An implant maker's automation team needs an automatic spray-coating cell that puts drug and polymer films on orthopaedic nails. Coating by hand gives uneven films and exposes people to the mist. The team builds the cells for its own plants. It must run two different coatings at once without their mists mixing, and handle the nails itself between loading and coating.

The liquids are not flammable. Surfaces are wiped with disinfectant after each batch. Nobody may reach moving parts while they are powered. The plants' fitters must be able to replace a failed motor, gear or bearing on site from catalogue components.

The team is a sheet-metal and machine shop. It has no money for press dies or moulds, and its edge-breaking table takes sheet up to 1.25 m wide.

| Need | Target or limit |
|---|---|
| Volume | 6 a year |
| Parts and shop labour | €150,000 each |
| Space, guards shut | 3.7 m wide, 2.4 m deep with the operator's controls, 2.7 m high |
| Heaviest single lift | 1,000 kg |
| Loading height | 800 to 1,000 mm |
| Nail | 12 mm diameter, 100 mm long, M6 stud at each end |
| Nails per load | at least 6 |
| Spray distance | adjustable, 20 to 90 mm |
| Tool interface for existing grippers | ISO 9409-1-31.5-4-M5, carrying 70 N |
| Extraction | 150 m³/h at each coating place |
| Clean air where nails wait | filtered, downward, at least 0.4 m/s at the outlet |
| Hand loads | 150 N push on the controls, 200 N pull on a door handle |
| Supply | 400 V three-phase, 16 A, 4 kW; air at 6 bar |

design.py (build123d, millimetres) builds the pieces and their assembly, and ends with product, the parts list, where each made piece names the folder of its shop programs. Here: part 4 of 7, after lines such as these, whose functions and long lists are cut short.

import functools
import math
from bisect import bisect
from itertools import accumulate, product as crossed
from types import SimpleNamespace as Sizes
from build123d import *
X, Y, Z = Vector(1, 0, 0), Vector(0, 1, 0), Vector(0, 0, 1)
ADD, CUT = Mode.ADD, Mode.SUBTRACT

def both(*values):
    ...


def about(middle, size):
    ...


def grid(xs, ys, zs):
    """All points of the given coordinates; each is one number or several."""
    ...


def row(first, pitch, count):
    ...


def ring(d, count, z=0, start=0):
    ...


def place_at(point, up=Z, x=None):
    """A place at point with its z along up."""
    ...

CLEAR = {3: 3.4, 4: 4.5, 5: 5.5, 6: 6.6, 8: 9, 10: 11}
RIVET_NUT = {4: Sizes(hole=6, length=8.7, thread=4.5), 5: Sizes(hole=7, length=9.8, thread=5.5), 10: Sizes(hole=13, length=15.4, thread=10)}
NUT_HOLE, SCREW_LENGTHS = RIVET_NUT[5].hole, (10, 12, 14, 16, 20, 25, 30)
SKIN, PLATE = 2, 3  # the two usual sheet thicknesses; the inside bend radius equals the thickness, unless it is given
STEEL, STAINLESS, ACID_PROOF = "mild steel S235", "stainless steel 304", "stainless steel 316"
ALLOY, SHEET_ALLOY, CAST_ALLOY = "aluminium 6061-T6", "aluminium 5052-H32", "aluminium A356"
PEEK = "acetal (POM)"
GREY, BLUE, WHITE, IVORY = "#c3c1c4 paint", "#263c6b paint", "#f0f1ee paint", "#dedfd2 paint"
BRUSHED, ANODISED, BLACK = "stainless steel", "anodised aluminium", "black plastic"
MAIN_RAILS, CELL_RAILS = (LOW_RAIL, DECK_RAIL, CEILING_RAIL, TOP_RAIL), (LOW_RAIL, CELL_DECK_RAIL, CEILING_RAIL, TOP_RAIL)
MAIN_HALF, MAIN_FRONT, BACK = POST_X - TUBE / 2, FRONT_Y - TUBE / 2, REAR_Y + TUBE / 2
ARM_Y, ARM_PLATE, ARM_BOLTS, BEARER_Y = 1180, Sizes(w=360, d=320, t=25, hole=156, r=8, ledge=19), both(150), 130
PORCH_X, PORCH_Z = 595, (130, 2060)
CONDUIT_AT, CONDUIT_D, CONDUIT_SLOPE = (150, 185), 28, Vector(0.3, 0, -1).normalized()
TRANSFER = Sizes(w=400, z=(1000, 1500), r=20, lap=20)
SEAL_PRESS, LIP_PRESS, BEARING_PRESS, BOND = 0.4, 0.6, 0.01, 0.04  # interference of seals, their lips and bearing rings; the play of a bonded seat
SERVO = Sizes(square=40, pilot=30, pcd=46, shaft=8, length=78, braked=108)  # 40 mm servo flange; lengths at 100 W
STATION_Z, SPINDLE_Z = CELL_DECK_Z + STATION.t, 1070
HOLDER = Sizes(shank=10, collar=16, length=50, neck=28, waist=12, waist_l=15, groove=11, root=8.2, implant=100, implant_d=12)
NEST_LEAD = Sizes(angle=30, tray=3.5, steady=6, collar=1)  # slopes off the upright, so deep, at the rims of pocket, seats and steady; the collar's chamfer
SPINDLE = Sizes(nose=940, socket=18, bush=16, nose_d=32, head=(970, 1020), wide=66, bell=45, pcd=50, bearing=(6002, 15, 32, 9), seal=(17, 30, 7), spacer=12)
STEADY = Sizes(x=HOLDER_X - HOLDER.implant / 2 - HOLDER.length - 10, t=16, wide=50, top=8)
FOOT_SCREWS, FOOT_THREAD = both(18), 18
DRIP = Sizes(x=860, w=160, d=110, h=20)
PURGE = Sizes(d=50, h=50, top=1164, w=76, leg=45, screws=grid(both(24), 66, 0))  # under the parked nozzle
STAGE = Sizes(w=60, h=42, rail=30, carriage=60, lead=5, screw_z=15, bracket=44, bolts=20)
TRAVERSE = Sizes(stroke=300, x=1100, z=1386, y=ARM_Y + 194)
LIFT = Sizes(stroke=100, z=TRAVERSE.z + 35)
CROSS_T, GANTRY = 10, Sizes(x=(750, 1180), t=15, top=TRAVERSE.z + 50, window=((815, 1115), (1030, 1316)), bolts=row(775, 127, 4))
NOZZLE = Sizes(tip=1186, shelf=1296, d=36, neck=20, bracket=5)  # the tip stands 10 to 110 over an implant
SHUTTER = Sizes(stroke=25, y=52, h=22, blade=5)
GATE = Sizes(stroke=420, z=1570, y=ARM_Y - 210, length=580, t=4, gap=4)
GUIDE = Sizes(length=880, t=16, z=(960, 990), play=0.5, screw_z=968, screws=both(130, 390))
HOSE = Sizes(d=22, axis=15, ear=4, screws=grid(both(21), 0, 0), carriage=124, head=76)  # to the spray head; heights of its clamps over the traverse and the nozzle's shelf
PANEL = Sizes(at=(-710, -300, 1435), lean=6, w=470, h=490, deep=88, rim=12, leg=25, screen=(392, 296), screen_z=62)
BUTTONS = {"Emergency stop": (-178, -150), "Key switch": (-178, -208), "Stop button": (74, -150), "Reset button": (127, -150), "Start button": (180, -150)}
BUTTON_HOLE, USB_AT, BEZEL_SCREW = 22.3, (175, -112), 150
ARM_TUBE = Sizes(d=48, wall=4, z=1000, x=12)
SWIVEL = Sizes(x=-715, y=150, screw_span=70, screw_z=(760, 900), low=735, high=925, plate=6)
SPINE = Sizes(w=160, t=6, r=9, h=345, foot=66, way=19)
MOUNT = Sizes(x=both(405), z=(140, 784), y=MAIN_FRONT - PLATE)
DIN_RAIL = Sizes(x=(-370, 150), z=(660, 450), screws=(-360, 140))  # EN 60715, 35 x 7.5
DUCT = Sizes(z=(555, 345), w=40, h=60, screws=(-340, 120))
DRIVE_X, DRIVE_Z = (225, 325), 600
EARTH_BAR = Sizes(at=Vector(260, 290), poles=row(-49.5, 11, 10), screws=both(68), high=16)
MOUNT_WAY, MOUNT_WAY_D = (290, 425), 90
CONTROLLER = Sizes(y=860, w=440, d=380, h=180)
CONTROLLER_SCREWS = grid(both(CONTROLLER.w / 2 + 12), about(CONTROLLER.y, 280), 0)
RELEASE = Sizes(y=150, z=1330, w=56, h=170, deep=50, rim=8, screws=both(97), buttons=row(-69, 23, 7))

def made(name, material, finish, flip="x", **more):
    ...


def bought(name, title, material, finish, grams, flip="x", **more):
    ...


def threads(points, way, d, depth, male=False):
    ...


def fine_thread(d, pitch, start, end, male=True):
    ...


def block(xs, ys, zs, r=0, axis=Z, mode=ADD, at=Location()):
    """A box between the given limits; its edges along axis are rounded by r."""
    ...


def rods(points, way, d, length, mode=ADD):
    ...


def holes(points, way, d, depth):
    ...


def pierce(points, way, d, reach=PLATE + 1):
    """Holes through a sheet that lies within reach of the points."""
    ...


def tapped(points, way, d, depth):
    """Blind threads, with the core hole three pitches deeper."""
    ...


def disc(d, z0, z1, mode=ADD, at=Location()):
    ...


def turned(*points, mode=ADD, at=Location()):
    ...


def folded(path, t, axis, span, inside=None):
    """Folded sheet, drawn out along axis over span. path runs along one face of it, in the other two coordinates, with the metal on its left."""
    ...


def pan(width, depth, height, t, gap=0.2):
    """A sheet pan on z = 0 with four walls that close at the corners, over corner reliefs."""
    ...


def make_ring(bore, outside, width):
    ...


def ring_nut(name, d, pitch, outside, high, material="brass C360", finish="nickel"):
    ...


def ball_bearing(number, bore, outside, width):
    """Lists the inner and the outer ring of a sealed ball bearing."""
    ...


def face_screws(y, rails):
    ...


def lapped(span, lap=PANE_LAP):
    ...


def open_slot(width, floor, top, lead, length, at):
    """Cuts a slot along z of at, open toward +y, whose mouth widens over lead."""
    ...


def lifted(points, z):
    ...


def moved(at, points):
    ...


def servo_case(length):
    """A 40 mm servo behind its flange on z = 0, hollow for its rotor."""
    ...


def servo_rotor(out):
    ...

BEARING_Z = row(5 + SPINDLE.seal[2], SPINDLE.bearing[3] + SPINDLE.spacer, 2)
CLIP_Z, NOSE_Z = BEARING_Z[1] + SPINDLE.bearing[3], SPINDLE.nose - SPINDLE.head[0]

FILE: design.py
PLUNGER_Z, SHAFT_END = NOSE_Z + SPINDLE.socket - HOLDER.groove + 0.28, 68  # the balls bear on one flank of the groove, and so draw the holder home
COUPLING_SCREWS, PLUNGER_WAY = (5, 25), 5.2
ball_bearing(*SPINDLE.bearing)


@made("Spindle", ACID_PROOF, BRUSHED)
def make_spindle():
    journal, socket = SPINDLE.bearing[1] + BEARING_PRESS, SPINDLE.bush
    with BuildPart() as shaft:
        turned((0, NOSE_Z + SPINDLE.socket), (socket, NOSE_Z + SPINDLE.socket), (socket, NOSE_Z + 0.5), (socket + 1, NOSE_Z), (SPINDLE.nose_d - 2, NOSE_Z), (SPINDLE.nose_d, NOSE_Z + 1), (SPINDLE.nose_d, -1), (SPINDLE.seal[0], -1), (SPINDLE.seal[0], BEARING_Z[0]),
               (journal, BEARING_Z[0]), (journal, CLIP_Z), (14.3, CLIP_Z), (14.3, CLIP_Z + 1.1), (journal, CLIP_Z + 1.1), (journal, CLIP_Z + 5), (journal - 2, CLIP_Z + 6), (SERVO.shaft, CLIP_Z + 6), (SERVO.shaft, SHAFT_END - 0.5), (SERVO.shaft - 1, SHAFT_END), (0, SHAFT_END))
        pierce(grid(0, 0, PLUNGER_Z), X, 5, SPINDLE.nose_d)
    return shaft.part


@made("Spindle bush", PEEK, "#b9a98a plastic")
def make_spindle_bush():
    """The holder's steel shank slides in it dry. It is pressed in, and the plungers pass through it."""
    bore, outside, length = HOLDER.shank + 0.1, SPINDLE.bush + 0.04, SPINDLE.socket
    with BuildPart() as bush:
        turned((bore + 3, 0), (outside, 0), (outside, length - 0.5), (outside - 1, length), (bore, length), (bore, 1.5))
        pierce(grid(0, 0, PLUNGER_Z - NOSE_Z), X, PLUNGER_WAY, outside)
    return bush.part


@bought("Ball plunger", "ball plunger M5 x 12, slot, stainless, 6 to 12 N", STAINLESS, BRUSHED, 1.3, threads=threads(grid(0, 0, 0), Z, 5, 12, True))
def make_ball_plunger():  # the ball is drawn where it sits, pressed back by 0.3 of its 0.9
    with BuildPart() as plunger:
        disc(5, 0, 12)
        with Locations((0, 0, 0.9)):
            Sphere(1.5)
        block(both(3), about(0, 0.8), (11.1, 12), mode=CUT)
    return plunger.part


@bought("Spindle seal", "rotary shaft seal 17 x 30 x 7, type A, FKM", "rubber FKM", "black rubber", 7)
def make_spindle_seal():
    lip, rim, width = SPINDLE.seal[0] - LIP_PRESS, SPINDLE.seal[1] + SEAL_PRESS, SPINDLE.seal[2]
    with BuildPart() as seal:
        turned((lip + 3, 0), (rim, 0), (rim, width), (rim - 4, width), (rim - 4, 2), (lip + 5, 2), (lip + 3, 5), (lip, 4), (lip, 3.5))
    return seal.part


@made("Bearing spacer", ACID_PROOF, BRUSHED)
def make_bearing_spacer():
    return make_ring(27, SPINDLE.bearing[2] - 0.1, SPINDLE.spacer)


@bought("Circlip", "external circlip 15 x 1, DIN 471", "stainless spring steel 301", BRUSHED, 0.7, flexible=True)
def make_circlip():
    with BuildPart() as clip:
        add(make_ring(14.3, 19, 1))
        block(about(0, 2), (0, 12), (0, 1), mode=CUT)
    return clip.part


@made("Motor bell", ALLOY, ANODISED)
def make_motor_bell():
    spigot = SPINDLE.head[1] - SPINDLE.head[0] - CLIP_Z
    with BuildPart() as bell:
        turned((28, -spigot), (SPINDLE.bearing[2] - 1, -spigot), (SPINDLE.bearing[2] - 0.05, 0.5 - spigot), (SPINDLE.bearing[2] - 0.05, 0), (62, 0), (62, SPINDLE.bell), (35, SPINDLE.bell), (35, 3), (28, 3))
        holes(ring(SPINDLE.pcd, 4, 0, 45), Z, CLEAR[4], SPINDLE.bell)
        holes(grid(0, 0, SPINDLE.bell - 15), Y, 8, 32)  # for the coupling's set screw
    return bell.part


@bought("Coupling", "bellows coupling 25 x 30, bores 8, set screws, 2 N m", ALLOY, "aluminium", 24, threads=threads([Y * 4 + Z * z for z in COUPLING_SCREWS], Y, 4, 8))
def make_coupling():
    with BuildPart() as coupling:
        turned((8.02, 0), (25, 0), (25, 10), (21, 10), (21, 20), (25, 20), (25, 30), (8.02, 30))
        holes(grid(0, 0, COUPLING_SCREWS), Y, 4, 13)
    return coupling.part


GEAR_SERVO = "AC servo motor 100 W with planetary gearbox 5 to 1, flange 50, 1.4 N m, absolute encoder"

@bought("Spindle servo", GEAR_SERVO, ALLOY, "#202124 paint", 900)
def make_spindle_servo():
    with BuildPart() as motor:
        disc(62, 0, 6)
        disc(34.97, -3, 0)
        disc(40, 6, 55)
        block(about(0, SERVO.square), about(0, SERVO.square), (55, 140), 5)
        holes(ring(SPINDLE.pcd, 4), Z, CLEAR[4], 6)
        disc(SERVO.shaft + 0.06, -3, 20, CUT)
        disc(28.2, 19.9, 36.1, CUT)
    return motor.part


@bought("Spindle servo output", GEAR_SERVO, "steel C45", "steel", 90)
def make_spindle_servo_output():
    with BuildPart() as shaft:
        disc(SERVO.shaft, -23, 20)
        disc(28, 20, 36)
    return shaft.part


@made("Steady", PEEK, "#b9a98a plastic")
def make_steady():
    foot = STATION_Z - SPINDLE_Z
    with BuildPart() as saddle:
        block(about(0, STEADY.wide), (foot, STEADY.top), about(0, STEADY.t))
        disc(HOLDER.shank + 0.2, -STEADY.t, STEADY.t, CUT)
        open_slot(HOLDER.shank + 0.2, 0, STEADY.top, NEST_LEAD.steady, STEADY.t, Location())
        tapped(grid(FOOT_SCREWS, foot, 0), Y, 6, FOOT_THREAD)
    return saddle.part


@made("Holder end", ACID_PROOF, BRUSHED)
def make_holder_end():
    """Its collar ends at z = 0 against the implant. The gripper takes its waist, the spindle's plungers its groove."""
    d, groove, collar = HOLDER.shank - 0.04, HOLDER.length - HOLDER.groove, HOLDER.length - HOLDER.neck
    (near, far), mouth = about(collar / 2, HOLDER.waist_l), 0.5 + (d - HOLDER.root) / 2
    with BuildPart() as end:
        turned((0, 0), (HOLDER.collar - 1, 0), (HOLDER.collar, 0.5), (HOLDER.collar, near), (HOLDER.waist, near), (HOLDER.waist, far), (HOLDER.collar, far),
               (HOLDER.collar, collar - NEST_LEAD.collar), (HOLDER.collar - 2 * NEST_LEAD.collar, collar), (d, collar),
               (d, groove - mouth), (HOLDER.root, groove - 0.5), (HOLDER.root, groove + 0.5), (d, groove + mouth), (d, HOLDER.length - 2), (d - 2, HOLDER.length), (0, HOLDER.length))
        tapped(grid(0, 0, 0), Z, 6, 10)
    return end.part


@bought("Implant", "orthopaedic nail 12 x 100 with M6 ends", "titanium grade 2", "titanium", 52, threads=[t for s in (1, -1) for t in threads(grid(0, 0, s * HOLDER.implant / 2), Z * s, 6, 8, True)])
def make_implant():
    with BuildPart() as nail:
        disc(HOLDER.implant_d, *about(0, HOLDER.implant))
        disc(6, *about(0, HOLDER.implant + 16))
    return nail.part


@bought("Drip tray", "instrument tray 160 x 110 x 20, deep drawn, stainless", ACID_PROOF, BRUSHED, 260)
def make_drip_tray():
    with BuildPart() as tray:
        block(about(0, DRIP.w), about(0, DRIP.d), (0, DRIP.h), 15)
        fillet(faces().sort_by(Axis.Z)[0].edges(), 5)
        offset(amount=-1, openings=faces().sort_by(Axis.Z)[-1])
    return tray.part


@made("Purge stand", ACID_PROOF, BRUSHED)
def make_purge_stand():
    """About the parked nozzle's axis, on the station plate; it holds the cup over the spindle's motor."""
    high = PURGE.top - STATION_Z
    with BuildPart() as stand:
        folded([(PURGE.screws[0].Y + 14, SKIN), (PURGE.leg, SKIN), (PURGE.leg, high), (-PURGE.w / 2, high)], SKIN, X, about(0, PURGE.w))
        pierce(grid(0, 0, high), Z, PURGE.d + 0.6)
        pierce(PURGE.screws, Z, CLEAR[5])
    return stand.part


@bought("Purge cup", "beaker 90 ml with rim, deep drawn, stainless", ACID_PROOF, BRUSHED, 60)
def make_purge_cup():
    """Priming and flushing go into it; it hangs by its rim and lifts out."""
    d, low = PURGE.d, 1 - PURGE.h
    with BuildPart() as cup:
        turned((0, low), (d, low, 5), (d, 0), (d + 10, 0), (d + 10, 1), (d - 2, 1), (d - 2, low + 1, 4), (0, low + 1))
    return cup.part


@bought("Hose clamp", "strain relief clamp with rubber insert, for a 22 mm hose or bundle", "PP", "grey plastic", 14)
def make_hose_clamp():
    with BuildPart() as clamp:
        block(about(0, HOSE.d + 6), about(0, 20), (0, HOSE.axis + HOSE.d / 2 + 3), 3, Y)
        block(lapped([p.X for p in HOSE.screws], 7), about(0, 20), (0, HOSE.ear))
        pierce(grid(0, 0, HOSE.axis), Y, HOSE.d, 11)
        holes(HOSE.screws, Z, CLEAR[5], HOSE.ear)
    return clamp.part


def stage_bolts(stroke):
    """In a stage's coordinates: its carriage stands at x = 0, at the motor's end, and travels toward -x."""
    return grid((-stroke + 10, -STAGE.carriage + 20), both(STAGE.bolts - 6), 0)


STAGE_END = STAGE.carriage / 2 + 8
STAGE_MOTOR = STAGE_END + STAGE.bracket
CARRIAGE_BOLTS = grid(both(STAGE.bolts), both(STAGE.bolts), STAGE.h)
STAGE_SERVO_AT = Plane(origin=(STAGE_MOTOR, 0, STAGE.screw_z + 6), x_dir=Y, z_dir=-X).location
SCREW_AT = place_at((0, 0, STAGE.screw_z + 6), X)
STAGE_SET = Vector(STAGE_MOTOR - 11, 0, STAGE.screw_z + 6)
STAGE_EARS = ring(SERVO.pcd, 4, 0, 45)


def make_stage_rail(stroke):
    far = -stroke - STAGE.carriage / 2
    with BuildPart() as rail:
        block((far - 14, STAGE_MOTOR), about(0, STAGE.w), (0, STAGE.rail))
        block((far, STAGE.carriage / 2), about(0, STAGE.w - 14), (5, STAGE.rail - 1), mode=CUT)
        block((far, STAGE.carriage / 2), about(0, STAGE.w - 10), (12, 16), mode=CUT)  # raceways
        for s in (-1, 1):  # the carriage comes out on both sides of the cover; the slits' sealing strips are left off
            block((far, STAGE.carriage / 2), (s * (STAGE.w / 2 - 10), s * (STAGE.w / 2 - 7)), (STAGE.rail - 1, STAGE.rail), mode=CUT)
        block((STAGE_END + 8, STAGE_MOTOR), about(0, 44), (STAGE.rail, 43))
        for x in (far + 12, STAGE.carriage / 2 - 12):  # end switches
            block(about(x, 18), (STAGE.w / 2, STAGE.w / 2 + 7), (4, 18))
        turned((0, far - 9), (8.06, far - 9), (8.06, STAGE_END + 12), (SERVO.pilot, STAGE_END + 12), (SERVO.pilot, STAGE_MOTOR), (0, STAGE_MOTOR), mode=CUT, at=SCREW_AT)
        holes(stage_bolts(stroke), Z, CLEAR[5], 5)
        holes(lifted(stage_bolts(stroke), STAGE.rail), -Z, 9.5, 2)  # their caps are left off
        holes([STAGE_SET], Z, 8, 30)
        holes(moved(STAGE_SERVO_AT, STAGE_EARS), -X, 4, 10)
    return rail.part


def make_stage_carriage():
    with BuildPart() as carriage:
        block(about(0, STAGE.carriage), about(0, STAGE.w - 14.1), (11, STAGE.h))
        block(about(0, STAGE.carriage), about(0, STAGE.w - 10.1), (12.05, 15.95))
        block(about(0, STAGE.carriage), about(0, STAGE.w - 6), (STAGE.rail + 1, STAGE.h))
        block(about(0, STAGE.carriage), about(0, STAGE.w - 19.8), (STAGE.rail - 1.5, STAGE.rail + 1), mode=CUT)
        disc(12.1, *about(0, STAGE.carriage), CUT, SCREW_AT)
        holes(CARRIAGE_BOLTS, -Z, 5, 9)
    return carriage.part


def make_stage_screw(stroke):
    far = -stroke - STAGE.carriage / 2
    with BuildPart() as screw:
        turned((0, far - 8), (8, far - 8), (8, far + 0.05), (12, far + 0.05), (12, STAGE.carriage / 2 - 0.05), (8, STAGE.carriage / 2 - 0.05), (8, STAGE_END + 13), (22, STAGE_END + 13), (22, STAGE_MOTOR - 5), (8.02, STAGE_MOTOR - 5), (8.02, STAGE_MOTOR - 19), (0, STAGE_MOTOR - 19), at=SCREW_AT)
        holes([STAGE_SET], Z, 4, 12)
    return screw.part


def make_stage_servo(length):
    with BuildPart() as motor:
        servo_case(length)
        for p in STAGE_EARS:  # the corners are relieved for the screws
            holes([p], -Z, CLEAR[4], 5)
            holes([p - Z * 5], -Z, 9, length)
    return motor.part


def make_stage_rotor():
    with BuildPart() as rotor:
        servo_rotor(18)
    return rotor.part


for axis_name, travel, motor_l, extra, weight in (("Traverse", TRAVERSE.stroke, SERVO.length, "", 2700), ("Lift", LIFT.stroke, SERVO.braked, "24 V brake and ", 1500)):
    stage_name = f"covered cleanroom ball screw stage 60, stainless, screw 12 x {STAGE.lead}, stroke {travel}, with coupling and two end switches"
    servo_name = f"AC servo motor 40 mm, 100 W, 0.32 N m, 3000 rpm, with {extra}absolute encoder"
    bought(f"{axis_name} rail", stage_name, "stainless steel 420", BRUSHED, weight, "y", threads=threads(moved(STAGE_SERVO_AT, STAGE_EARS), -X, 4, 10))(functools.partial(make_stage_rail, travel))
    bought(f"{axis_name} carriage", stage_name, "stainless steel 420", BRUSHED, 380, "y", threads=threads(CARRIAGE_BOLTS, -Z, 5, 9))(make_stage_carriage)
    bought(f"{axis_name} screw", stage_name, "stainless steel 420", "bright steel", 100 + travel, "y", threads=threads([STAGE_SET + Z * 4], Z, 4, 7))(functools.partial(make_stage_screw, travel))
    bought(f"{axis_name} servo", servo_name, ALLOY, "#202124 paint", 5 * motor_l)(functools.partial(make_stage_servo, motor_l))
    bought(f"{axis_name} rotor", servo_name, "steel C45", "steel", 90)(make_stage_rotor)

TRAVERSE_AT = Plane(origin=(TRAVERSE.x, TRAVERSE.y, TRAVERSE.z), x_dir=X, z_dir=-Y).location
LIFT_Y = TRAVERSE.y - STAGE.h - CROSS_T
LIFT_AT = Plane(origin=(TRAVERSE.x, LIFT_Y, LIFT.z), x_dir=Z, z_dir=-Y).location
REACH = LIFT_Y - STAGE.h - ARM_Y  # from the lift's carriage to the nozzle


@made("Gantry", ALLOY, ANODISED, "y")
def make_gantry():
    with BuildPart() as plate:
        block(GANTRY.x, about(0, GANTRY.t), (STATION_Z, GANTRY.top), 5, Y)
        block(GANTRY.window[0], about(0, GANTRY.t), GANTRY.window[1], 30, Y, CUT)
        pierce([Vector(p.X, 0, p.Z) for p in moved(TRAVERSE_AT, stage_bolts(TRAVERSE.stroke))], Y, 5, GANTRY.t)
        tapped(grid(GANTRY.bolts, 0, STATION_Z), Z, 6, FOOT_THREAD)
    return plate.part


@made("Cross plate", ALLOY, ANODISED)
def make_cross_plate():
    """On the traverse carriage, with y up; it carries the lift, and on its back the hose's moving end."""
    bolts = [Vector(p.Y, p.X + LIFT.z - TRAVERSE.z) for p in stage_bolts(LIFT.stroke)]
    with BuildPart() as plate:
        block(about(0, 64), (-72, HOSE.carriage + 30), (0, CROSS_T), 5)
        holes(lifted(CARRIAGE_BOLTS, 0), Z, CLEAR[5], CROSS_T)
        holes(lifted(CARRIAGE_BOLTS, CROSS_T - 5.5), Z, 9.5, 5.5)
        holes(bolts + [Y * (HOSE.carriage + p.X) for p in HOSE.screws], Z, 5, CROSS_T)
    return plate.part


SHUTTER_SCREWS = grid(0, about(SHUTTER.y + 8, 30), 0)


@made("Nozzle bracket", ACID_PROOF, BRUSHED)
def make_nozzle_bracket():
    """About the nozzle's axis, with its shelf from z = 0 up."""
    high = LIFT.z - NOZZLE.shelf
    with BuildPart() as bracket:
        folded([(-28, 0), (REACH, 0), (REACH, high + 30)], NOZZLE.bracket, X, about(0, 56))
        holes(grid(0, 0, 0), Z, NOZZLE.neck + 0.5, NOZZLE.bracket)
        holes(SHUTTER_SCREWS, Z, CLEAR[4], NOZZLE.bracket)
        holes([Vector(p.X, REACH, p.Y + high) for p in CARRIAGE_BOLTS], -Y, CLEAR[5], NOZZLE.bracket)
        holes([Vector(p.X, REACH, HOSE.head) for p in HOSE.screws], -Y, 5, NOZZLE.bracket)
    return bracket.part


@bought("Nozzle", "ultrasonic spray nozzle 120 kHz, 5 W, titanium horn, gas shroud, M20 x 1 neck", "titanium grade 2", "titanium", 240, threads=fine_thread(NOZZLE.neck, 1, (0, 0, 0), (0, 0, 14)))
def make_nozzle():
    tip = NOZZLE.tip - NOZZLE.shelf
    with BuildPart() as nozzle:
        turned((0.8, tip), (2.5, tip), (4, tip + 14), (12, tip + 18), (24, tip + 40), (NOZZLE.d, tip + 40, 5), (NOZZLE.d, 0), (NOZZLE.neck, 0), (NOZZLE.neck, 14), (8, 14), (8, 26), (0.8, 26))
    return nozzle.part


ring_nut("Nozzle nut", NOZZLE.neck, 1, 30, 6, STAINLESS, BRUSHED)


SHUTTER_NAME = "guided air cylinder 10 x 25, 30 N at 6 bar, shut by its own spring, with two end sensors"
BLADE_SCREWS = grid(both(7), SHUTTER.y - 14, -SHUTTER.h)


@bought("Shutter cylinder", SHUTTER_NAME, ALLOY, ANODISED, 110, threads=threads(SHUTTER_SCREWS, -Z, 4, 8))
def make_shutter_cylinder():
    with BuildPart() as cylinder:
        block(about(0, 30), (SHUTTER.y - 28, SHUTTER.y + 34), (-15, 0), 1.5, Y)
        block(about(0, 16.1), (SHUTTER.y - 24, SHUTTER.y - 4 + SHUTTER.stroke), (-13.05, -9.95), mode=CUT)
        block(about(0, 12.1), (SHUTTER.y - 24, SHUTTER.y - 4 + SHUTTER.stroke), (-15, -13), mode=CUT)
        holes(SHUTTER_SCREWS, -Z, 4, 8)
    return cylinder.part


@bought("Shutter slide", SHUTTER_NAME, STAINLESS, BRUSHED, 35, threads=threads(BLADE_SCREWS, Z, 3, 6))
def make_shutter_slide():
    ys = (SHUTTER.y - 24, SHUTTER.y - 4)
    with BuildPart() as slide:
        block(about(0, 16), ys, (-13, -10))
        block(about(0, 12), ys, (-16, -13))
        block(about(0, 26), ys, (-SHUTTER.h, -15.5))
        holes(BLADE_SCREWS, Z, 3, 6)
    return slide.part


@made("Shutter", ACID_PROOF, BRUSHED)
def make_shutter():
    """A blade under the tip. It catches the mist between passes, some microlitres, and is wiped after each batch."""
    low = NOZZLE.tip - NOZZLE.shelf - SHUTTER.blade
    with BuildPart() as blade:
        folded([(SHUTTER.y - 6, -SHUTTER.h), (24, -SHUTTER.h), (24, low), (-12, low), (-19, low + 3)], 1, X, about(0, 26))
        pierce(BLADE_SCREWS, Z, CLEAR[3])
    return blade.part


GATE_NAME = "guided rodless air cylinder 20 x 420, 160 N at 6 bar, with two end sensors"
GATE_FACE = -GATE.gap - GATE.t
GATE_SCREWS = grid(GATE_FACE - 6, row(ARM_Y - 51, 34, 4), TRANSFER.z[1] + TRANSFER.lap + 4)


def gate_screws(x):
    return grid(x, about(GATE.y, GATE.length - 20), GATE.z)


@bought("Gate cylinder", GATE_NAME, ALLOY, ANODISED, 1300, "z")
def make_gate_cylinder():
    """On the gate wall's face x = 0, about its own height."""
    with BuildPart() as barrel_:
        block((-30, 0), about(GATE.y, GATE.length - 40), about(0, 36), 3, Y)
        block((-5, 0), about(GATE.y, GATE.length), about(0, 24))
        block((-26.05, -21.95), about(GATE.y, GATE.stroke + 90), about(0, 20.1), mode=CUT)
        block((-30, -26), about(GATE.y, GATE.stroke + 90), about(0, 10.1), mode=CUT)
        pierce([p - Z * GATE.z for p in gate_screws(0)], X, CLEAR[5], 6)
    return barrel_.part


@bought("Gate carriage", GATE_NAME, ALLOY, ANODISED, 320, "y")
def make_gate_carriage():
    low = GATE_SCREWS[0].Z - GATE.z
    with BuildPart() as carriage:
        block((-26, -22), about(0, 90), about(0, 20))
        block((-31, -26), about(0, 90), about(0, 10))
        block((-38, -30.5), about(0, 90), (-22, 18))
        block((-38, GATE_FACE), about(0, 90), (-28, -20))
        block((GATE_FACE - 6, GATE_FACE), about(0, 120), (low - 10, -20))
        pierce([Vector(GATE_FACE - 3, p.Y - ARM_Y, low) for p in GATE_SCREWS], X, CLEAR[4])
    return carriage.part


@made("Gate", ACID_PROOF, BRUSHED)
def make_gate():
    with BuildPart() as gate:
        block(about(0, GATE.t), about(ARM_Y, TRANSFER.w + 2 * TRANSFER.lap), (TRANSFER.z[0] - TRANSFER.lap, GATE_SCREWS[0].Z + 14), 15, X)
        pierce([Vector(0, p.Y, p.Z) for p in GATE_SCREWS], X, 4)
    return gate.part


def guide_screws(x):
    return grid(x, [GATE.y + y for y in GUIDE.screws], GUIDE.screw_z)


@bought("Gate guide", "grooved guide profile 16 x 30, PE-UHMW, cut to length and drilled", "HDPE", "white plastic", 350, "y")
def make_gate_guide():
    """On the gate wall's face x = 0. It holds the gate's lower edge off the wall, against the cell's suction."""
    with BuildPart() as guide:
        block((-GUIDE.t, 0), about(0, GUIDE.length), GUIDE.z)
        block(about(GATE_FACE + GATE.t / 2, GATE.t + GUIDE.play), about(0, GUIDE.length), (TRANSFER.z[0] - TRANSFER.lap - 2, GUIDE.z[1]), mode=CUT)
        holes(grid(0, GUIDE.screws, GUIDE.screw_z), -X, CLEAR[6], GUIDE.t)
    return guide.part


def wall_unit(w, h, deep, pitch):
    """A housing on z = 0 with a fixing tab above and below."""
    block(about(0, w), about(0, h), (0, deep), 3)
    block(about(0, 24), about(0, pitch + 18), (0, SKIN))
    pierce(grid(0, about(0, pitch), 0), Z, CLEAR[5])


@bought("Generator", "ultrasonic generator 120 kHz, 24 V 25 W", ALLOY, "#d5d7da paint", 1900)
def make_generator():
    with BuildPart() as unit:
        wall_unit(110, 250, 190, 280)
        block(about(0, 70), (40, 90), (189, 190), mode=CUT)
        rods(grid(both(24), -70, 190), Z, 14, 10)
    return unit.part


PUMP_NAME = "syringe pump with stepper lead screw, refill valve and 250 microlitre glass syringe, 24 V 20 W"


@bought("Syringe pump", PUMP_NAME, ALLOY, ANODISED, 950)
def make_syringe_pump():
    with BuildPart() as pump:
        wall_unit(46, 128, 110, 156)
        block(about(0, 30), (36, 60), (110, 138), 3)
        rods(grid(0, 36, 124), -Y, 12, 44)
        holes(grid(0, -8, 124), Y, 3.3, 36)
        block(about(0, 10.1), (-54, -14 ), (96, 110), mode=CUT)
    return pump.part


@bought("Syringe plunger", PUMP_NAME, STAINLESS, BRUSHED, 30)
def make_syringe_plunger():
    with BuildPart() as plunger:
        block(about(0, 10), (-54, -44), (96.1, 130))
        rods(grid(0, -44, 124), Y, 3.24, 41)
    return plunger.part


@bought("Bottle", "glass reservoir 500 ml with vented GL45 cap, in wall holder", "glass", "clear", 520)
def make_bottle():
    with BuildPart() as bottle:
        wall_unit(60, 170, 12, 230)
        turned((0, -80), (86, -80, 8), (86, 50, 25), (46, 75), (54, 75), (54, 100), (0, 100), at=place_at((0, 0, 53), Y))
    return bottle.part


@bought("Flow sensor", "liquid flow sensor 0.2 to 80 microlitres a minute, 1/4-28 ports, 24 V", "PPS-GF40", "#2f4a7c plastic", 60)
def make_flow_sensor():
    with BuildPart() as sensor:
        wall_unit(36, 52, 24, 76)
        rods(grid(-30, 0, 13), X, 10, 60)
    return sensor.part


@bought("Gas controller", "shroud gas controller with 0.2 micron sterile filter, 6 bar in, 0.02 to 0.3 bar out, 0.5 to 10 l/min, shut without power, 24 V 4 W", ALLOY, ANODISED, 650)
def make_gas_controller():
    with BuildPart() as unit:
        wall_unit(60, 90, 70, 120)
        turned((0, 70), (40, 70), (40, 125, 8), (0, 125))
    return unit.part


# ---------------------------------------------------------------- operator panel; in it z looks at the operator and y is up

PANEL_AT = Pos(PANEL.at) * Rot(90 - PANEL.lean, 0, 0)
NECK_AT = Vector(ARM_TUBE.x, -PANEL.h / 2, -58)
NECK_SCREWS = grid(both(40), 0, 0)
NECK = (PANEL_AT * Location(NECK_AT)).position


def bezel_screws(z):
    return [[Vector(s * PANEL.w / 2, t, z) for t in both(BEZEL_SCREW)] for s in (1, -1)] + [[Vector(t, s * PANEL.h / 2, z) for t in both(BEZEL_SCREW)] for s in (1, -1)]


@made("Panel housing", SHEET_ALLOY, "#85878a paint")
def make_panel_housing():
    floor = -PANEL.deep - 5
    with BuildPart() as housing:
        pan(PANEL.w, PANEL.h, PANEL.deep, SKIN)
        for points, out in zip(bezel_screws(-16 - floor), (X, -X, Y, -Y)):
            pierce(points, out, RIVET_NUT[4].hole)
        pierce([NECK_AT - Z * floor], Y, ARM_TUBE.d - 2 * ARM_TUBE.wall)
        pierce([p + NECK_AT - Z * floor for p in NECK_SCREWS], Y, CLEAR[6])
    return housing.part


@made("Panel spine", SHEET_ALLOY, "#85878a paint")
def make_panel_spine():
    """Welded into the housing, it takes a push on the screen down to the coupling."""
    floor, wall = -PANEL.deep - 5, SKIN - PANEL.h / 2
    with BuildPart() as spine:
        folded([(wall, SKIN + SPINE.foot), (wall, SKIN), (wall + SPINE.h, SKIN)], SPINE.t, X, about(NECK_AT.X, SPINE.w), SPINE.r)
        pierce([NECK_AT - Z * floor], Y, SPINE.way, 10)
        pierce([p + NECK_AT - Z * floor for p in NECK_SCREWS], Y, CLEAR[6], 10)
    return spine.part


@made("Panel front", SHEET_ALLOY, "#474d57 paint")
def make_panel_front():
    with BuildPart() as front:
        block(about(0, PANEL.w - 1), about(0, PANEL.h - 1), (-SKIN - PLATE, -SKIN), 3)
        block(about(0, PANEL.screen[0] - 14), about(PANEL.screen_z, PANEL.screen[1] - 14), (-10, 0), 3, mode=CUT)
        pierce([Vector(*p, -SKIN) for p in (*BUTTONS.values(), USB_AT)], Z, BUTTON_HOLE)
    return front.part


def make_bezel(length):
    """A mitred angle along x, with its outer corner on the axis: one leg on the front, one down the side."""
    half = length / 2 + SKIN
    with BuildPart() as bezel:
        with BuildSketch():
            Polygon((-half, 0), (half, 0), (half - PANEL.rim, PANEL.rim), (PANEL.rim - half, PANEL.rim), align=None)
        extrude(amount=PANEL.leg)
        block(both(half), (SKIN, PANEL.rim), (SKIN, PANEL.leg), mode=CUT)
        pierce(grid(both(BEZEL_SCREW), 0, 16), Y, CLEAR[4])
    return bezel.part


for bezel_name, edge in (("Side bezel", PANEL.h), ("Top bezel", PANEL.w)):
    made(bezel_name, "aluminium 6063-T6", ANODISED)(functools.partial(make_bezel, edge))


PC_BACK = -52
PC_CLAMPS = grid(both(120), both(PANEL.screen[1] / 2 - 19), PC_BACK)


@bought("Panel PC", "panel PC with 15 inch touch screen, display 304 x 228 behind a flush glass front 392 x 296, cut-out 378 x 282, 24 V 45 W", "glass", "#4b4749 glossy plastic", 5200, threads=threads(PC_CLAMPS, Z, 4, 8))
def make_panel_pc():
    with BuildPart() as screen:
        block(about(0, PANEL.screen[0]), about(0, PANEL.screen[1]), (0, 1.5), 3)
        block(about(0, PANEL.screen[0] - 15), about(0, PANEL.screen[1] - 15), (PC_BACK, 0), 3)
        holes(PC_CLAMPS, Z, 4, 8)
    return screen.part


@bought("Panel clamp", "mounting clamp for panel PC", STEEL, "zinc steel", 20)
def make_panel_clamp():
    with BuildPart() as clamp:
        folded([(-8, -SKIN), (18, -SKIN), (18, -PC_BACK - PLATE)], SKIN, X, about(0, 18))
        pierce(grid(0, 0, 0), Z, CLEAR[4])
    return clamp.part


CONTROL_THREAD = fine_thread(22, 1.5, (0, 0, -44), (0, 0, 0))
ring_nut("Control nut", 22, 1.5, 29, 6, "PA6", "grey plastic")


def control_body(collar=30):
    """The part of a 22 mm control that lies in and behind the panel."""
    turned((0, -44), (21, -44), (22, -43), (22, 0), (collar, 0), (collar, 2), (0, 2))


STOP_NAME = "mushroom stop switch M22 with yellow disc, latching, two NC contacts"


@bought("Emergency stop", STOP_NAME, "PA6", "#d8a410 plastic", 40, threads=CONTROL_THREAD)
def make_emergency_stop():
    with BuildPart() as stop:
        control_body(52)
        disc(30, 2, 11)
        disc(18.1, -2, 11, CUT)
    return stop.part


@bought("Emergency stop head", STOP_NAME, "PA6", "#c0281e plastic", 15)
def make_emergency_stop_head():
    with BuildPart() as head:
        turned((0, 3), (18, 3), (18, 17), (40, 19), (40, 31, 8), (0, 33))
    return head.part


@bought("Key switch", "mode switch M22 with key, two positions, 24 V", "zinc", "chrome", 70, threads=CONTROL_THREAD)
def make_key_switch():
    with BuildPart() as switch:
        control_body()
        disc(24, 2, 14)
        block(about(0, 3), about(0, 22), (13, 38), 8, X)
    return switch.part


def make_button():
    with BuildPart() as button:
        control_body()
        turned((0, 2), (30, 2), (29, 10), (24, 10), (24, 8.5), (0, 9))
    return button.part


for button_name, colour, contact in (("Stop button", "#2b2d33", "NC"), ("Reset button", "#a85a68", "NO, lit"), ("Start button", "#d9d4d2", "NO, lit")):
    bought(button_name, f"sealed {button_name.lower()} M22, 24 V, {contact}", "PA6", colour + " plastic", 35, threads=CONTROL_THREAD)(make_button)


@bought("Service socket", "USB service socket M22 with flap", "PA6", "#c9c7cc plastic", 30, threads=CONTROL_THREAD)
def make_service_socket():
    with BuildPart() as socket:
        control_body(24)
        block(about(0, 54), about(0, 24), (0, 4), 3)
    return socket.part


BEAM = Vector(SWIVEL.x - NECK.X, SWIVEL.y - NECK.Y, 0)
BEAM_AT = Plane(origin=(NECK.X, NECK.Y, ARM_TUBE.z), x_dir=BEAM.normalized(), z_dir=Z).location
SOCKET_DEEP, NECK_H = 30, 34
TUBE_BORE, SOCKET_D = ARM_TUBE.d - 2 * ARM_TUBE.wall, ARM_TUBE.d + 0.06
NECK_LEAN = Rot(PANEL.lean, 0, 0)
NECK_SET, TUBE_SET = (NECK_LEAN * Pos(0, 0, -24)).position, 45 + SOCKET_DEEP / 2


# Two cone point screws, a quarter turn apart, lock each end of a tube: they bear in its countersinks and press it onto the socket's far side.
CONE_SCREW = {6: Sizes(length=8, tip=1.5, seat=5.6), 8: Sizes(length=16, tip=2, seat=7.6)}  # ISO 4027
CONE_PILOT, BEAM_SETS, RISER_SETS, NECK_SETS = 3, (Y, -Z), (Y, -X), (X, Y.rotate(Axis.X, PANEL.lean))


def make_cone_screw(d):
    """About the point where its axis meets the tube's outside."""
    screw = CONE_SCREW[d]
    tip = (screw.tip - screw.seat) / 2
    with BuildPart() as body_:
        turned((0, tip), (screw.tip, tip), (d, (d - screw.seat) / 2), (d, tip + screw.length), (0, tip + screw.length))
        with BuildSketch(Plane.XY.offset(tip + screw.length)):
            RegularPolygon(d / 4, 6, major_radius=False)
        extrude(amount=-0.4 * d, mode=CUT)
    return body_.part


for cone_d, cone in CONE_SCREW.items():
    bought(f"Cone screw M{cone_d}", f"set screw M{cone_d} x {cone.length}, cone point, ISO 4027", "bolt steel 23MnB4", "blackened steel", round(cone_d ** 2 * cone.length / 220, 1),
           threads=threads([Z * (cone_d - cone.seat) / 2], Z, cone_d, cone.length - (cone_d - cone.tip) / 2, True))(functools.partial(make_cone_screw, cone_d))


def set_threads(centre, ways, d, depth):
    """The threads of the set screws that lock the arm's tube."""
    return [t for way in ways for t in threads([centre + way * ARM_TUBE.d / 2], way, d, depth)]


def set_holes(centre, ways, d):
    for way in ways:
        holes([centre], way, d, 45)


def cone_seats(seats):
    """seats: (screw size, height along the tube, way out)."""
    for d, z, way in seats:
        mouth, deep = CONE_SCREW[d].seat, ARM_TUBE.wall + 1
        turned((0, 0), (mouth, 0), (CONE_PILOT, (mouth - CONE_PILOT) / 2), (CONE_PILOT, deep), (0, deep), mode=CUT, at=place_at(Z * z + way * ARM_TUBE.d / 2, -way))


@bought("Panel coupling", "support arm coupling 48, 6 degrees", "zinc", BRUSHED, 380, threads=threads(NECK_SCREWS, -Z, 6, 8) + set_threads(NECK_SET, NECK_SETS, 6, 6))
def make_panel_coupling():
    with BuildPart() as coupling:
        block(about(0, 100), about(0, 60), (-8, 0), 14)
        disc(60, -NECK_H, -4, at=NECK_LEAN)
        disc(SOCKET_D, -NECK_H, -12, CUT, NECK_LEAN)
        disc(TUBE_BORE - 2, -NECK_H, 6, CUT, NECK_LEAN)
        set_holes(NECK_SET, NECK_SETS, 6)
        holes(NECK_SCREWS, -Z, 6, 8)
    return coupling.part


RISER_FOOT, BEAM_L = ARM_TUBE.z + 45, round(BEAM.length - 2 * 45, 1)
RISER_SEATS = ([(8, SOCKET_DEEP / 2, way) for way in RISER_SETS]
               + [(6, NECK.Z - NECK_SET.length - RISER_FOOT, (BEAM_AT.inverse() * Location(BEAM_AT.position + way)).position) for way in (X, Y)])
BEAM_SEATS = [(8, z, way) for z in (SOCKET_DEEP / 2, BEAM.length - 45 - TUBE_SET) for way in (X, -Y)]


@made("Riser tube", STAINLESS, BRUSHED)
def make_riser_tube():
    with BuildPart() as tube:
        add(make_ring(TUBE_BORE, ARM_TUBE.d, round(NECK.Z - 12 - RISER_FOOT, 1)))
        cone_seats(RISER_SEATS)
    return tube.part


@made("Beam tube", STAINLESS, BRUSHED)
def make_beam_tube():
    with BuildPart() as tube:
        add(make_ring(TUBE_BORE, ARM_TUBE.d, BEAM_L))
        cone_seats(BEAM_SEATS)
    return tube.part


@bought("Arm elbow", "support arm elbow 48, black", "aluminium A380", "#17171a paint", 1100, threads=set_threads(X * TUBE_SET, BEAM_SETS, 8, 13) + set_threads(Z * TUBE_SET, RISER_SETS, 8, 13))
def make_arm_elbow():
    with BuildPart() as elbow:
        turned((0, -48), (88, -48, 40), (88, 45 + SOCKET_DEEP, 6), (0, 45 + SOCKET_DEEP))
        rods(grid(0, 0, 0), X, 76, 45 + SOCKET_DEEP)
        for way, sets in ((X, BEAM_SETS), (Z, RISER_SETS)):
            holes([way * 45], way, SOCKET_D, SOCKET_DEEP)
            set_holes(way * TUBE_SET, sets, 8)
            holes([way * -18], way, TUBE_BORE, 70)
    return elbow.part


WALL_JOINT = "support arm wall joint 48, black, with friction brake and stops at 0 and 60 degrees"


@bought("Wall joint", WALL_JOINT, "aluminium A380", "#17171a paint", 1500, threads=threads(grid(-PORCH_X - SWIVEL.x, about(0, SWIVEL.screw_span), [z - ARM_TUBE.z for z in SWIVEL.screw_z]), -X, 8, 14))
def make_wall_joint():
    """About the swivel, at the beam's height."""
    wall, low, high = -PORCH_X - SWIVEL.x, SWIVEL.low - ARM_TUBE.z, SWIVEL.high - ARM_TUBE.z
    with BuildPart() as bracket:
        with BuildSketch(Plane.XZ):
            Polygon((wall, low), (wall, high + 20), (-58, high + 20), (-62, high - 50), (40, low), align=None)
            fillet(vertices().sort_by(Axis.X)[:2], 18)
        extrude(amount=48, both=True)
        disc(60.1, high - 30, high + 20, CUT)
        disc(66.1, high - 30.05, high - 23.95, CUT)
        disc(TUBE_BORE, high - 60, high, CUT)
        holes([Vector(0, 0, high - 50)], CONDUIT_SLOPE, CONDUIT_D + 4, 200)
        holes(grid(wall, about(0, SWIVEL.screw_span), [z - ARM_TUBE.z for z in SWIVEL.screw_z]), -X, 8, 14)
    return bracket.part


@made("Backing plate", STEEL, GREY)
def make_backing_plate():
    with BuildPart() as plate:
        block((0, SWIVEL.plate), (20, MAIN_FRONT - 15), about(sum(SWIVEL.screw_z) / 2, 260), 5, X)
        holes(grid(0, about(SWIVEL.y, SWIVEL.screw_span), SWIVEL.screw_z), X, CLEAR[8], SWIVEL.plate)
    return plate.part


@bought("Wall joint head", WALL_JOINT, "aluminium A380", "#17171a paint", 1500, threads=set_threads(-X * TUBE_SET, BEAM_SETS, 8, 13))
def make_wall_joint_head():
    high = SWIVEL.high - ARM_TUBE.z
    with BuildPart() as head:
        turned((0, high - 30), (66, high - 30), (66, high - 24), (60, high - 24), (60, high + 20), (96, high + 20), (96, 62, 30), (0, 62))
        rods(grid(0, 0, 0), -X, 76, 45 + SOCKET_DEEP)
        holes([X * -45], -X, SOCKET_D, SOCKET_DEEP)
        set_holes(-X * TUBE_SET, BEAM_SETS, 8)
        holes([X * 18], -X, TUBE_BORE, 70)
        disc(TUBE_BORE, high - 30, 0, CUT)
    return head.part


# ---------------------------------------------------------------- switchgear; on the plate z looks at the hatch and y is up

MOUNT_AT = Plane(origin=(0, MOUNT.y, 0), x_dir=X, z_dir=-Y).location


def mount_screws():
    return (grid(DIN_RAIL.screws, DIN_RAIL.z, 0) + grid(DUCT.screws, DUCT.z, 0), grid(DRIVE_X, about(DRIVE_Z, 230), 0) + [EARTH_BAR.at + X * x for x in EARTH_BAR.screws])


@made("Mounting plate", "galvanised steel DX51D", "zinc steel")
def make_mounting_plate():
    with BuildPart() as plate:
        block(MOUNT.x, MOUNT.z, (-PLATE, 0), 5)
        pierce([Vector(p.X, p.Z) for p in face_screws(0, MAIN_RAILS[:2])], Z, CLEAR[5])
        pierce([p for group in mount_screws() for p in group], Z, NUT_HOLE)
        pierce(grid(*MOUNT_WAY, 0), Z, MOUNT_WAY_D)
    return plate.part


@bought("Top-hat rail", "top-hat rail 35 x 7.5, EN 60715, 520 long", "galvanised steel DX51D", "zinc steel", 180)
def make_top_hat_rail():
    with BuildPart() as rail:
        block(DIN_RAIL.x, about(0, 27), (0, 7.5))
        block(DIN_RAIL.x, about(0, 35), (6.5, 7.5))
        block(DIN_RAIL.x, about(0, 25), (1, 7.5), mode=CUT)
        pierce(grid(DIN_RAIL.screws, 0, 0), Z, CLEAR[5])
    return rail.part


@bought("Wiring duct", "slotted wiring duct 40 x 60, 520 long", "PVC", "#8e9296 plastic", 260)
def make_wiring_duct():
    with BuildPart() as trunk:
        block(DIN_RAIL.x, about(0, DUCT.w), (0, DUCT.h))
        block(DIN_RAIL.x, about(0, DUCT.w - 4), (1, DUCT.h), mode=CUT)
        with Locations(*grid(row(DIN_RAIL.x[0] + 20, 20, 25), 0, DUCT.h)):
            Box(10, DUCT.w, 90, mode=CUT)
        pierce(grid(DUCT.screws, 0, 0), Z, CLEAR[5])
    return trunk.part


def make_rail_device(w, h, deep, poles):
    """Clips over the rail's two edges; stepped down at its terminals."""
    with BuildPart() as device:
        block(about(0, w), about(0, h), (4, 0.7 * deep))
        block(about(0, w), about(0, h - 36), (4, deep), 2, X)
        block(about(0, w), about(0, 35.1), (6.45, 7.5), mode=CUT)
        block(about(0, w), about(0, 33.8), (4, 6.45), mode=CUT)
        holes(grid(row(-w / 2 + w / poles / 2, w / poles, poles), both(h / 2 - 9), 0.7 * deep), -Z, 4.5, 6)
    return device.part


SWITCHGEAR = {  # what it is, finish, grams, width, height, depth, poles, places as (x, rail)
    "Breaker": ("circuit breaker 3-pole, C16, 400 V", "#e3e3df plastic", 340, 54, 90, 74, 3, ((-320, 0), (-260, 0))),
    "Contactor": ("safety contactor 3-pole, 18 A, coil 24 V", "#55595e plastic", 420, 45, 86, 97, 4, ((-200, 0), (-150, 0))),
    "Power supply": ("rail power supply 230 V to 24 V, 20 A, 480 W", "aluminium", 1200, 86, 125, 130, 6, ((-70, 0),)),
    "Fuse module": ("electronic fuse module 24 V, eight channels of 1 to 8 A", "#8e9296 plastic", 170, 45, 90, 110, 8, ((125, 0),)),
    "Safety relay": ("safety relay, two channels, with delayed contacts, PL e, 24 V", "#e2c21c plastic", 280, 45, 100, 120, 6, ((20, 0), (75, 0))),
    "PLC": ("PLC with fieldbus, 32 inputs and 32 outputs, 24 V 15 W", "#3d454d plastic", 950, 220, 110, 80, 16, ((-230, 1),)),
    "Supply terminals": ("covered supply terminals 6 mm2: three phases, neutral and earth", "#9a9da0 plastic", 110, 38, 70, 55, 5, ((130, 1),)),
    "Terminal row": ("terminal blocks 4 mm2 with earth terminals, row of 24", "#9a9da0 plastic", 310, 200, 64, 50, 24, ((10, 1),))}
for gear_name, (title, colour, weight, *outline, _) in SWITCHGEAR.items():
    bought(gear_name, title, "PA6 V0", colour, weight)(functools.partial(make_rail_device, *outline))


@bought("Servo drive", "three-axis servo drive 230 V, 3 x 1.1 A, 3.5 A peak, with brake output and safe torque off", ALLOY, "#2b2d33 paint", 1900)
def make_servo_drive():
    with BuildPart() as unit:
        wall_unit(80, 200, 170, 230)
        for y in (-60, 0, 60):
            block(about(0, 40), about(y, 24), (170, 182))
    return unit.part


@bought("Earth bar", "earth terminal bar, brass, ten terminals 1.5 to 16 mm2, one conductor each", "brass C360", "brass", 170)
def make_earth_bar():
    with BuildPart() as bar:
        block(lapped(EARTH_BAR.screws, 7), about(0, 14), (0, SKIN), 2)
        block(lapped((EARTH_BAR.poles[0], EARTH_BAR.poles[-1]), 7), about(0, 10), (0, EARTH_BAR.high))
        holes(grid(EARTH_BAR.poles, 0, EARTH_BAR.high), -Z, 5, 10)
        pierce(grid(EARTH_BAR.screws, 0, 0), Z, CLEAR[5])
    return bar.part


@bought("Brake release", "brake release panel for six axes, hold-to-run keys and enabling key under foil, with 24 V buffer battery", ALLOY, "#55595e paint", 650)
def make_brake_release():
    """Its bezel lies on z = 0."""
    with BuildPart() as unit:
        block(about(0, RELEASE.w + 2 * RELEASE.rim), lapped(RELEASE.screws, RELEASE.rim), (0, SKIN), 4)
        block(about(0, RELEASE.w - 1), about(0, RELEASE.h - 1), (-RELEASE.deep, 0), 3)
        rods(grid(0, RELEASE.buttons, SKIN), Z, 16, 1)
        pierce(grid(0, RELEASE.screws, 0), Z, CLEAR[5])
    return unit.part


@bought("Pendant socket", "panel socket M22, 19-pole, for the teach pendant with its enabling switch and stop button; with bridging plug", "zinc", "nickel", 120, threads=CONTROL_THREAD)
def make_pendant_socket():
    with BuildPart() as socket:
        control_body()
        turned((0, 2), (23, 2), (23, 8), (27, 8), (27, 30, 3), (0, 30))
    return socket.part


@bought("Valve block", "valve terminal IP65, six 5/2 solenoid valves, sensor inputs and exhaust filter, 24 V 6 W, 6 bar", ALLOY, ANODISED, 1100)
def make_valve_block():
    with BuildPart() as unit:
        wall_unit(150, 96, 30, 120)
        for x in row(-62.5, 25, 6):
            block(about(x, 22), about(0, 90), (30, 70), 2)
    return unit.part


@bought("Exhaust valve", "safety exhaust valve G1/4 with soft start, two monitored channels, PL e, vents without power, 24 V 8 W, 6 bar", ALLOY, "#55595e paint", 1300)
def make_exhaust_valve():
    with BuildPart() as unit:
        wall_unit(80, 90, 60, 120)
        for x in both(20):  # the two coils
            block(about(x, 30), about(15, 40), (60, 100), 3)
        rods(grid(0, -25, 60), Z, 24, 45)  # silencer
    return unit.part


@bought("Air unit", "air filter regulator G1/4 with gauge, drain and lockable dump valve, 6 bar", ALLOY, "#55595e paint", 850)
def make_air_unit():
    with BuildPart() as unit:
        wall_unit(110, 50, 62, 190)
        turned((0, -85), (36, -85, 12), (44, -25), (44, 25), (34, 25), (34, 70, 4), (0, 70), at=place_at((22, 0, 34), Y))
        rods(grid(22, 0, 62), Z, 40, 18)
    return unit.part


@bought("Arm controller", "six-axis robot controller, 230 V 2.3 kVA, with drives, a fused output for each brake, ports for brake release and pendant, two-channel stop input and safety-rated axis and zone limits", STEEL, "#d5d7da paint", 18000)
def make_arm_controller():
    with BuildPart() as unit:
        block(about(0, CONTROLLER.w), about(CONTROLLER.y, CONTROLLER.d), (0, CONTROLLER.h), 4, Y)
        block(about(0, CONTROLLER.w + 46), about(CONTROLLER.y, CONTROLLER.d - 40), (0, SKIN))
        rods(grid(both(130), CONTROLLER.y + CONTROLLER.d / 2, 90), Y, 110, 4)
        pierce(CONTROLLER_SCREWS, Z, CLEAR[5])
    return unit.part


@bought("Field box", "fieldbus I/O box IP67, 12 ports M12, 24 V 8 A", "PA6", BLACK, 420)
def make_field_box():
    with BuildPart() as box:
        wall_unit(60, 200, 30, 230)
    return box.part


# ---------------------------------------------------------------- assembly

PLACES, STEP_OF = {}, {}
BODIES, JOINS, JOINTS, STOPS, COUPLES, DRIVES, TOOLS, CABLES, ORDER = {"frame": []}, [], [], [], [], [], [], [], []

# Cap and countersunk screws are of class 12.9. All screws on the arm, the stations and the swing arm are set with thread lock.
# So are those of the guard locks and their armatures, and of the hood switches and their actuators, whose sockets are plugged against tampering (ISO 14119).
SCREW_KINDS = {"Cap": "ISO4762", "Button": "ISO7380", "Countersunk": "ISO10642", "Set": "ISO4026"}
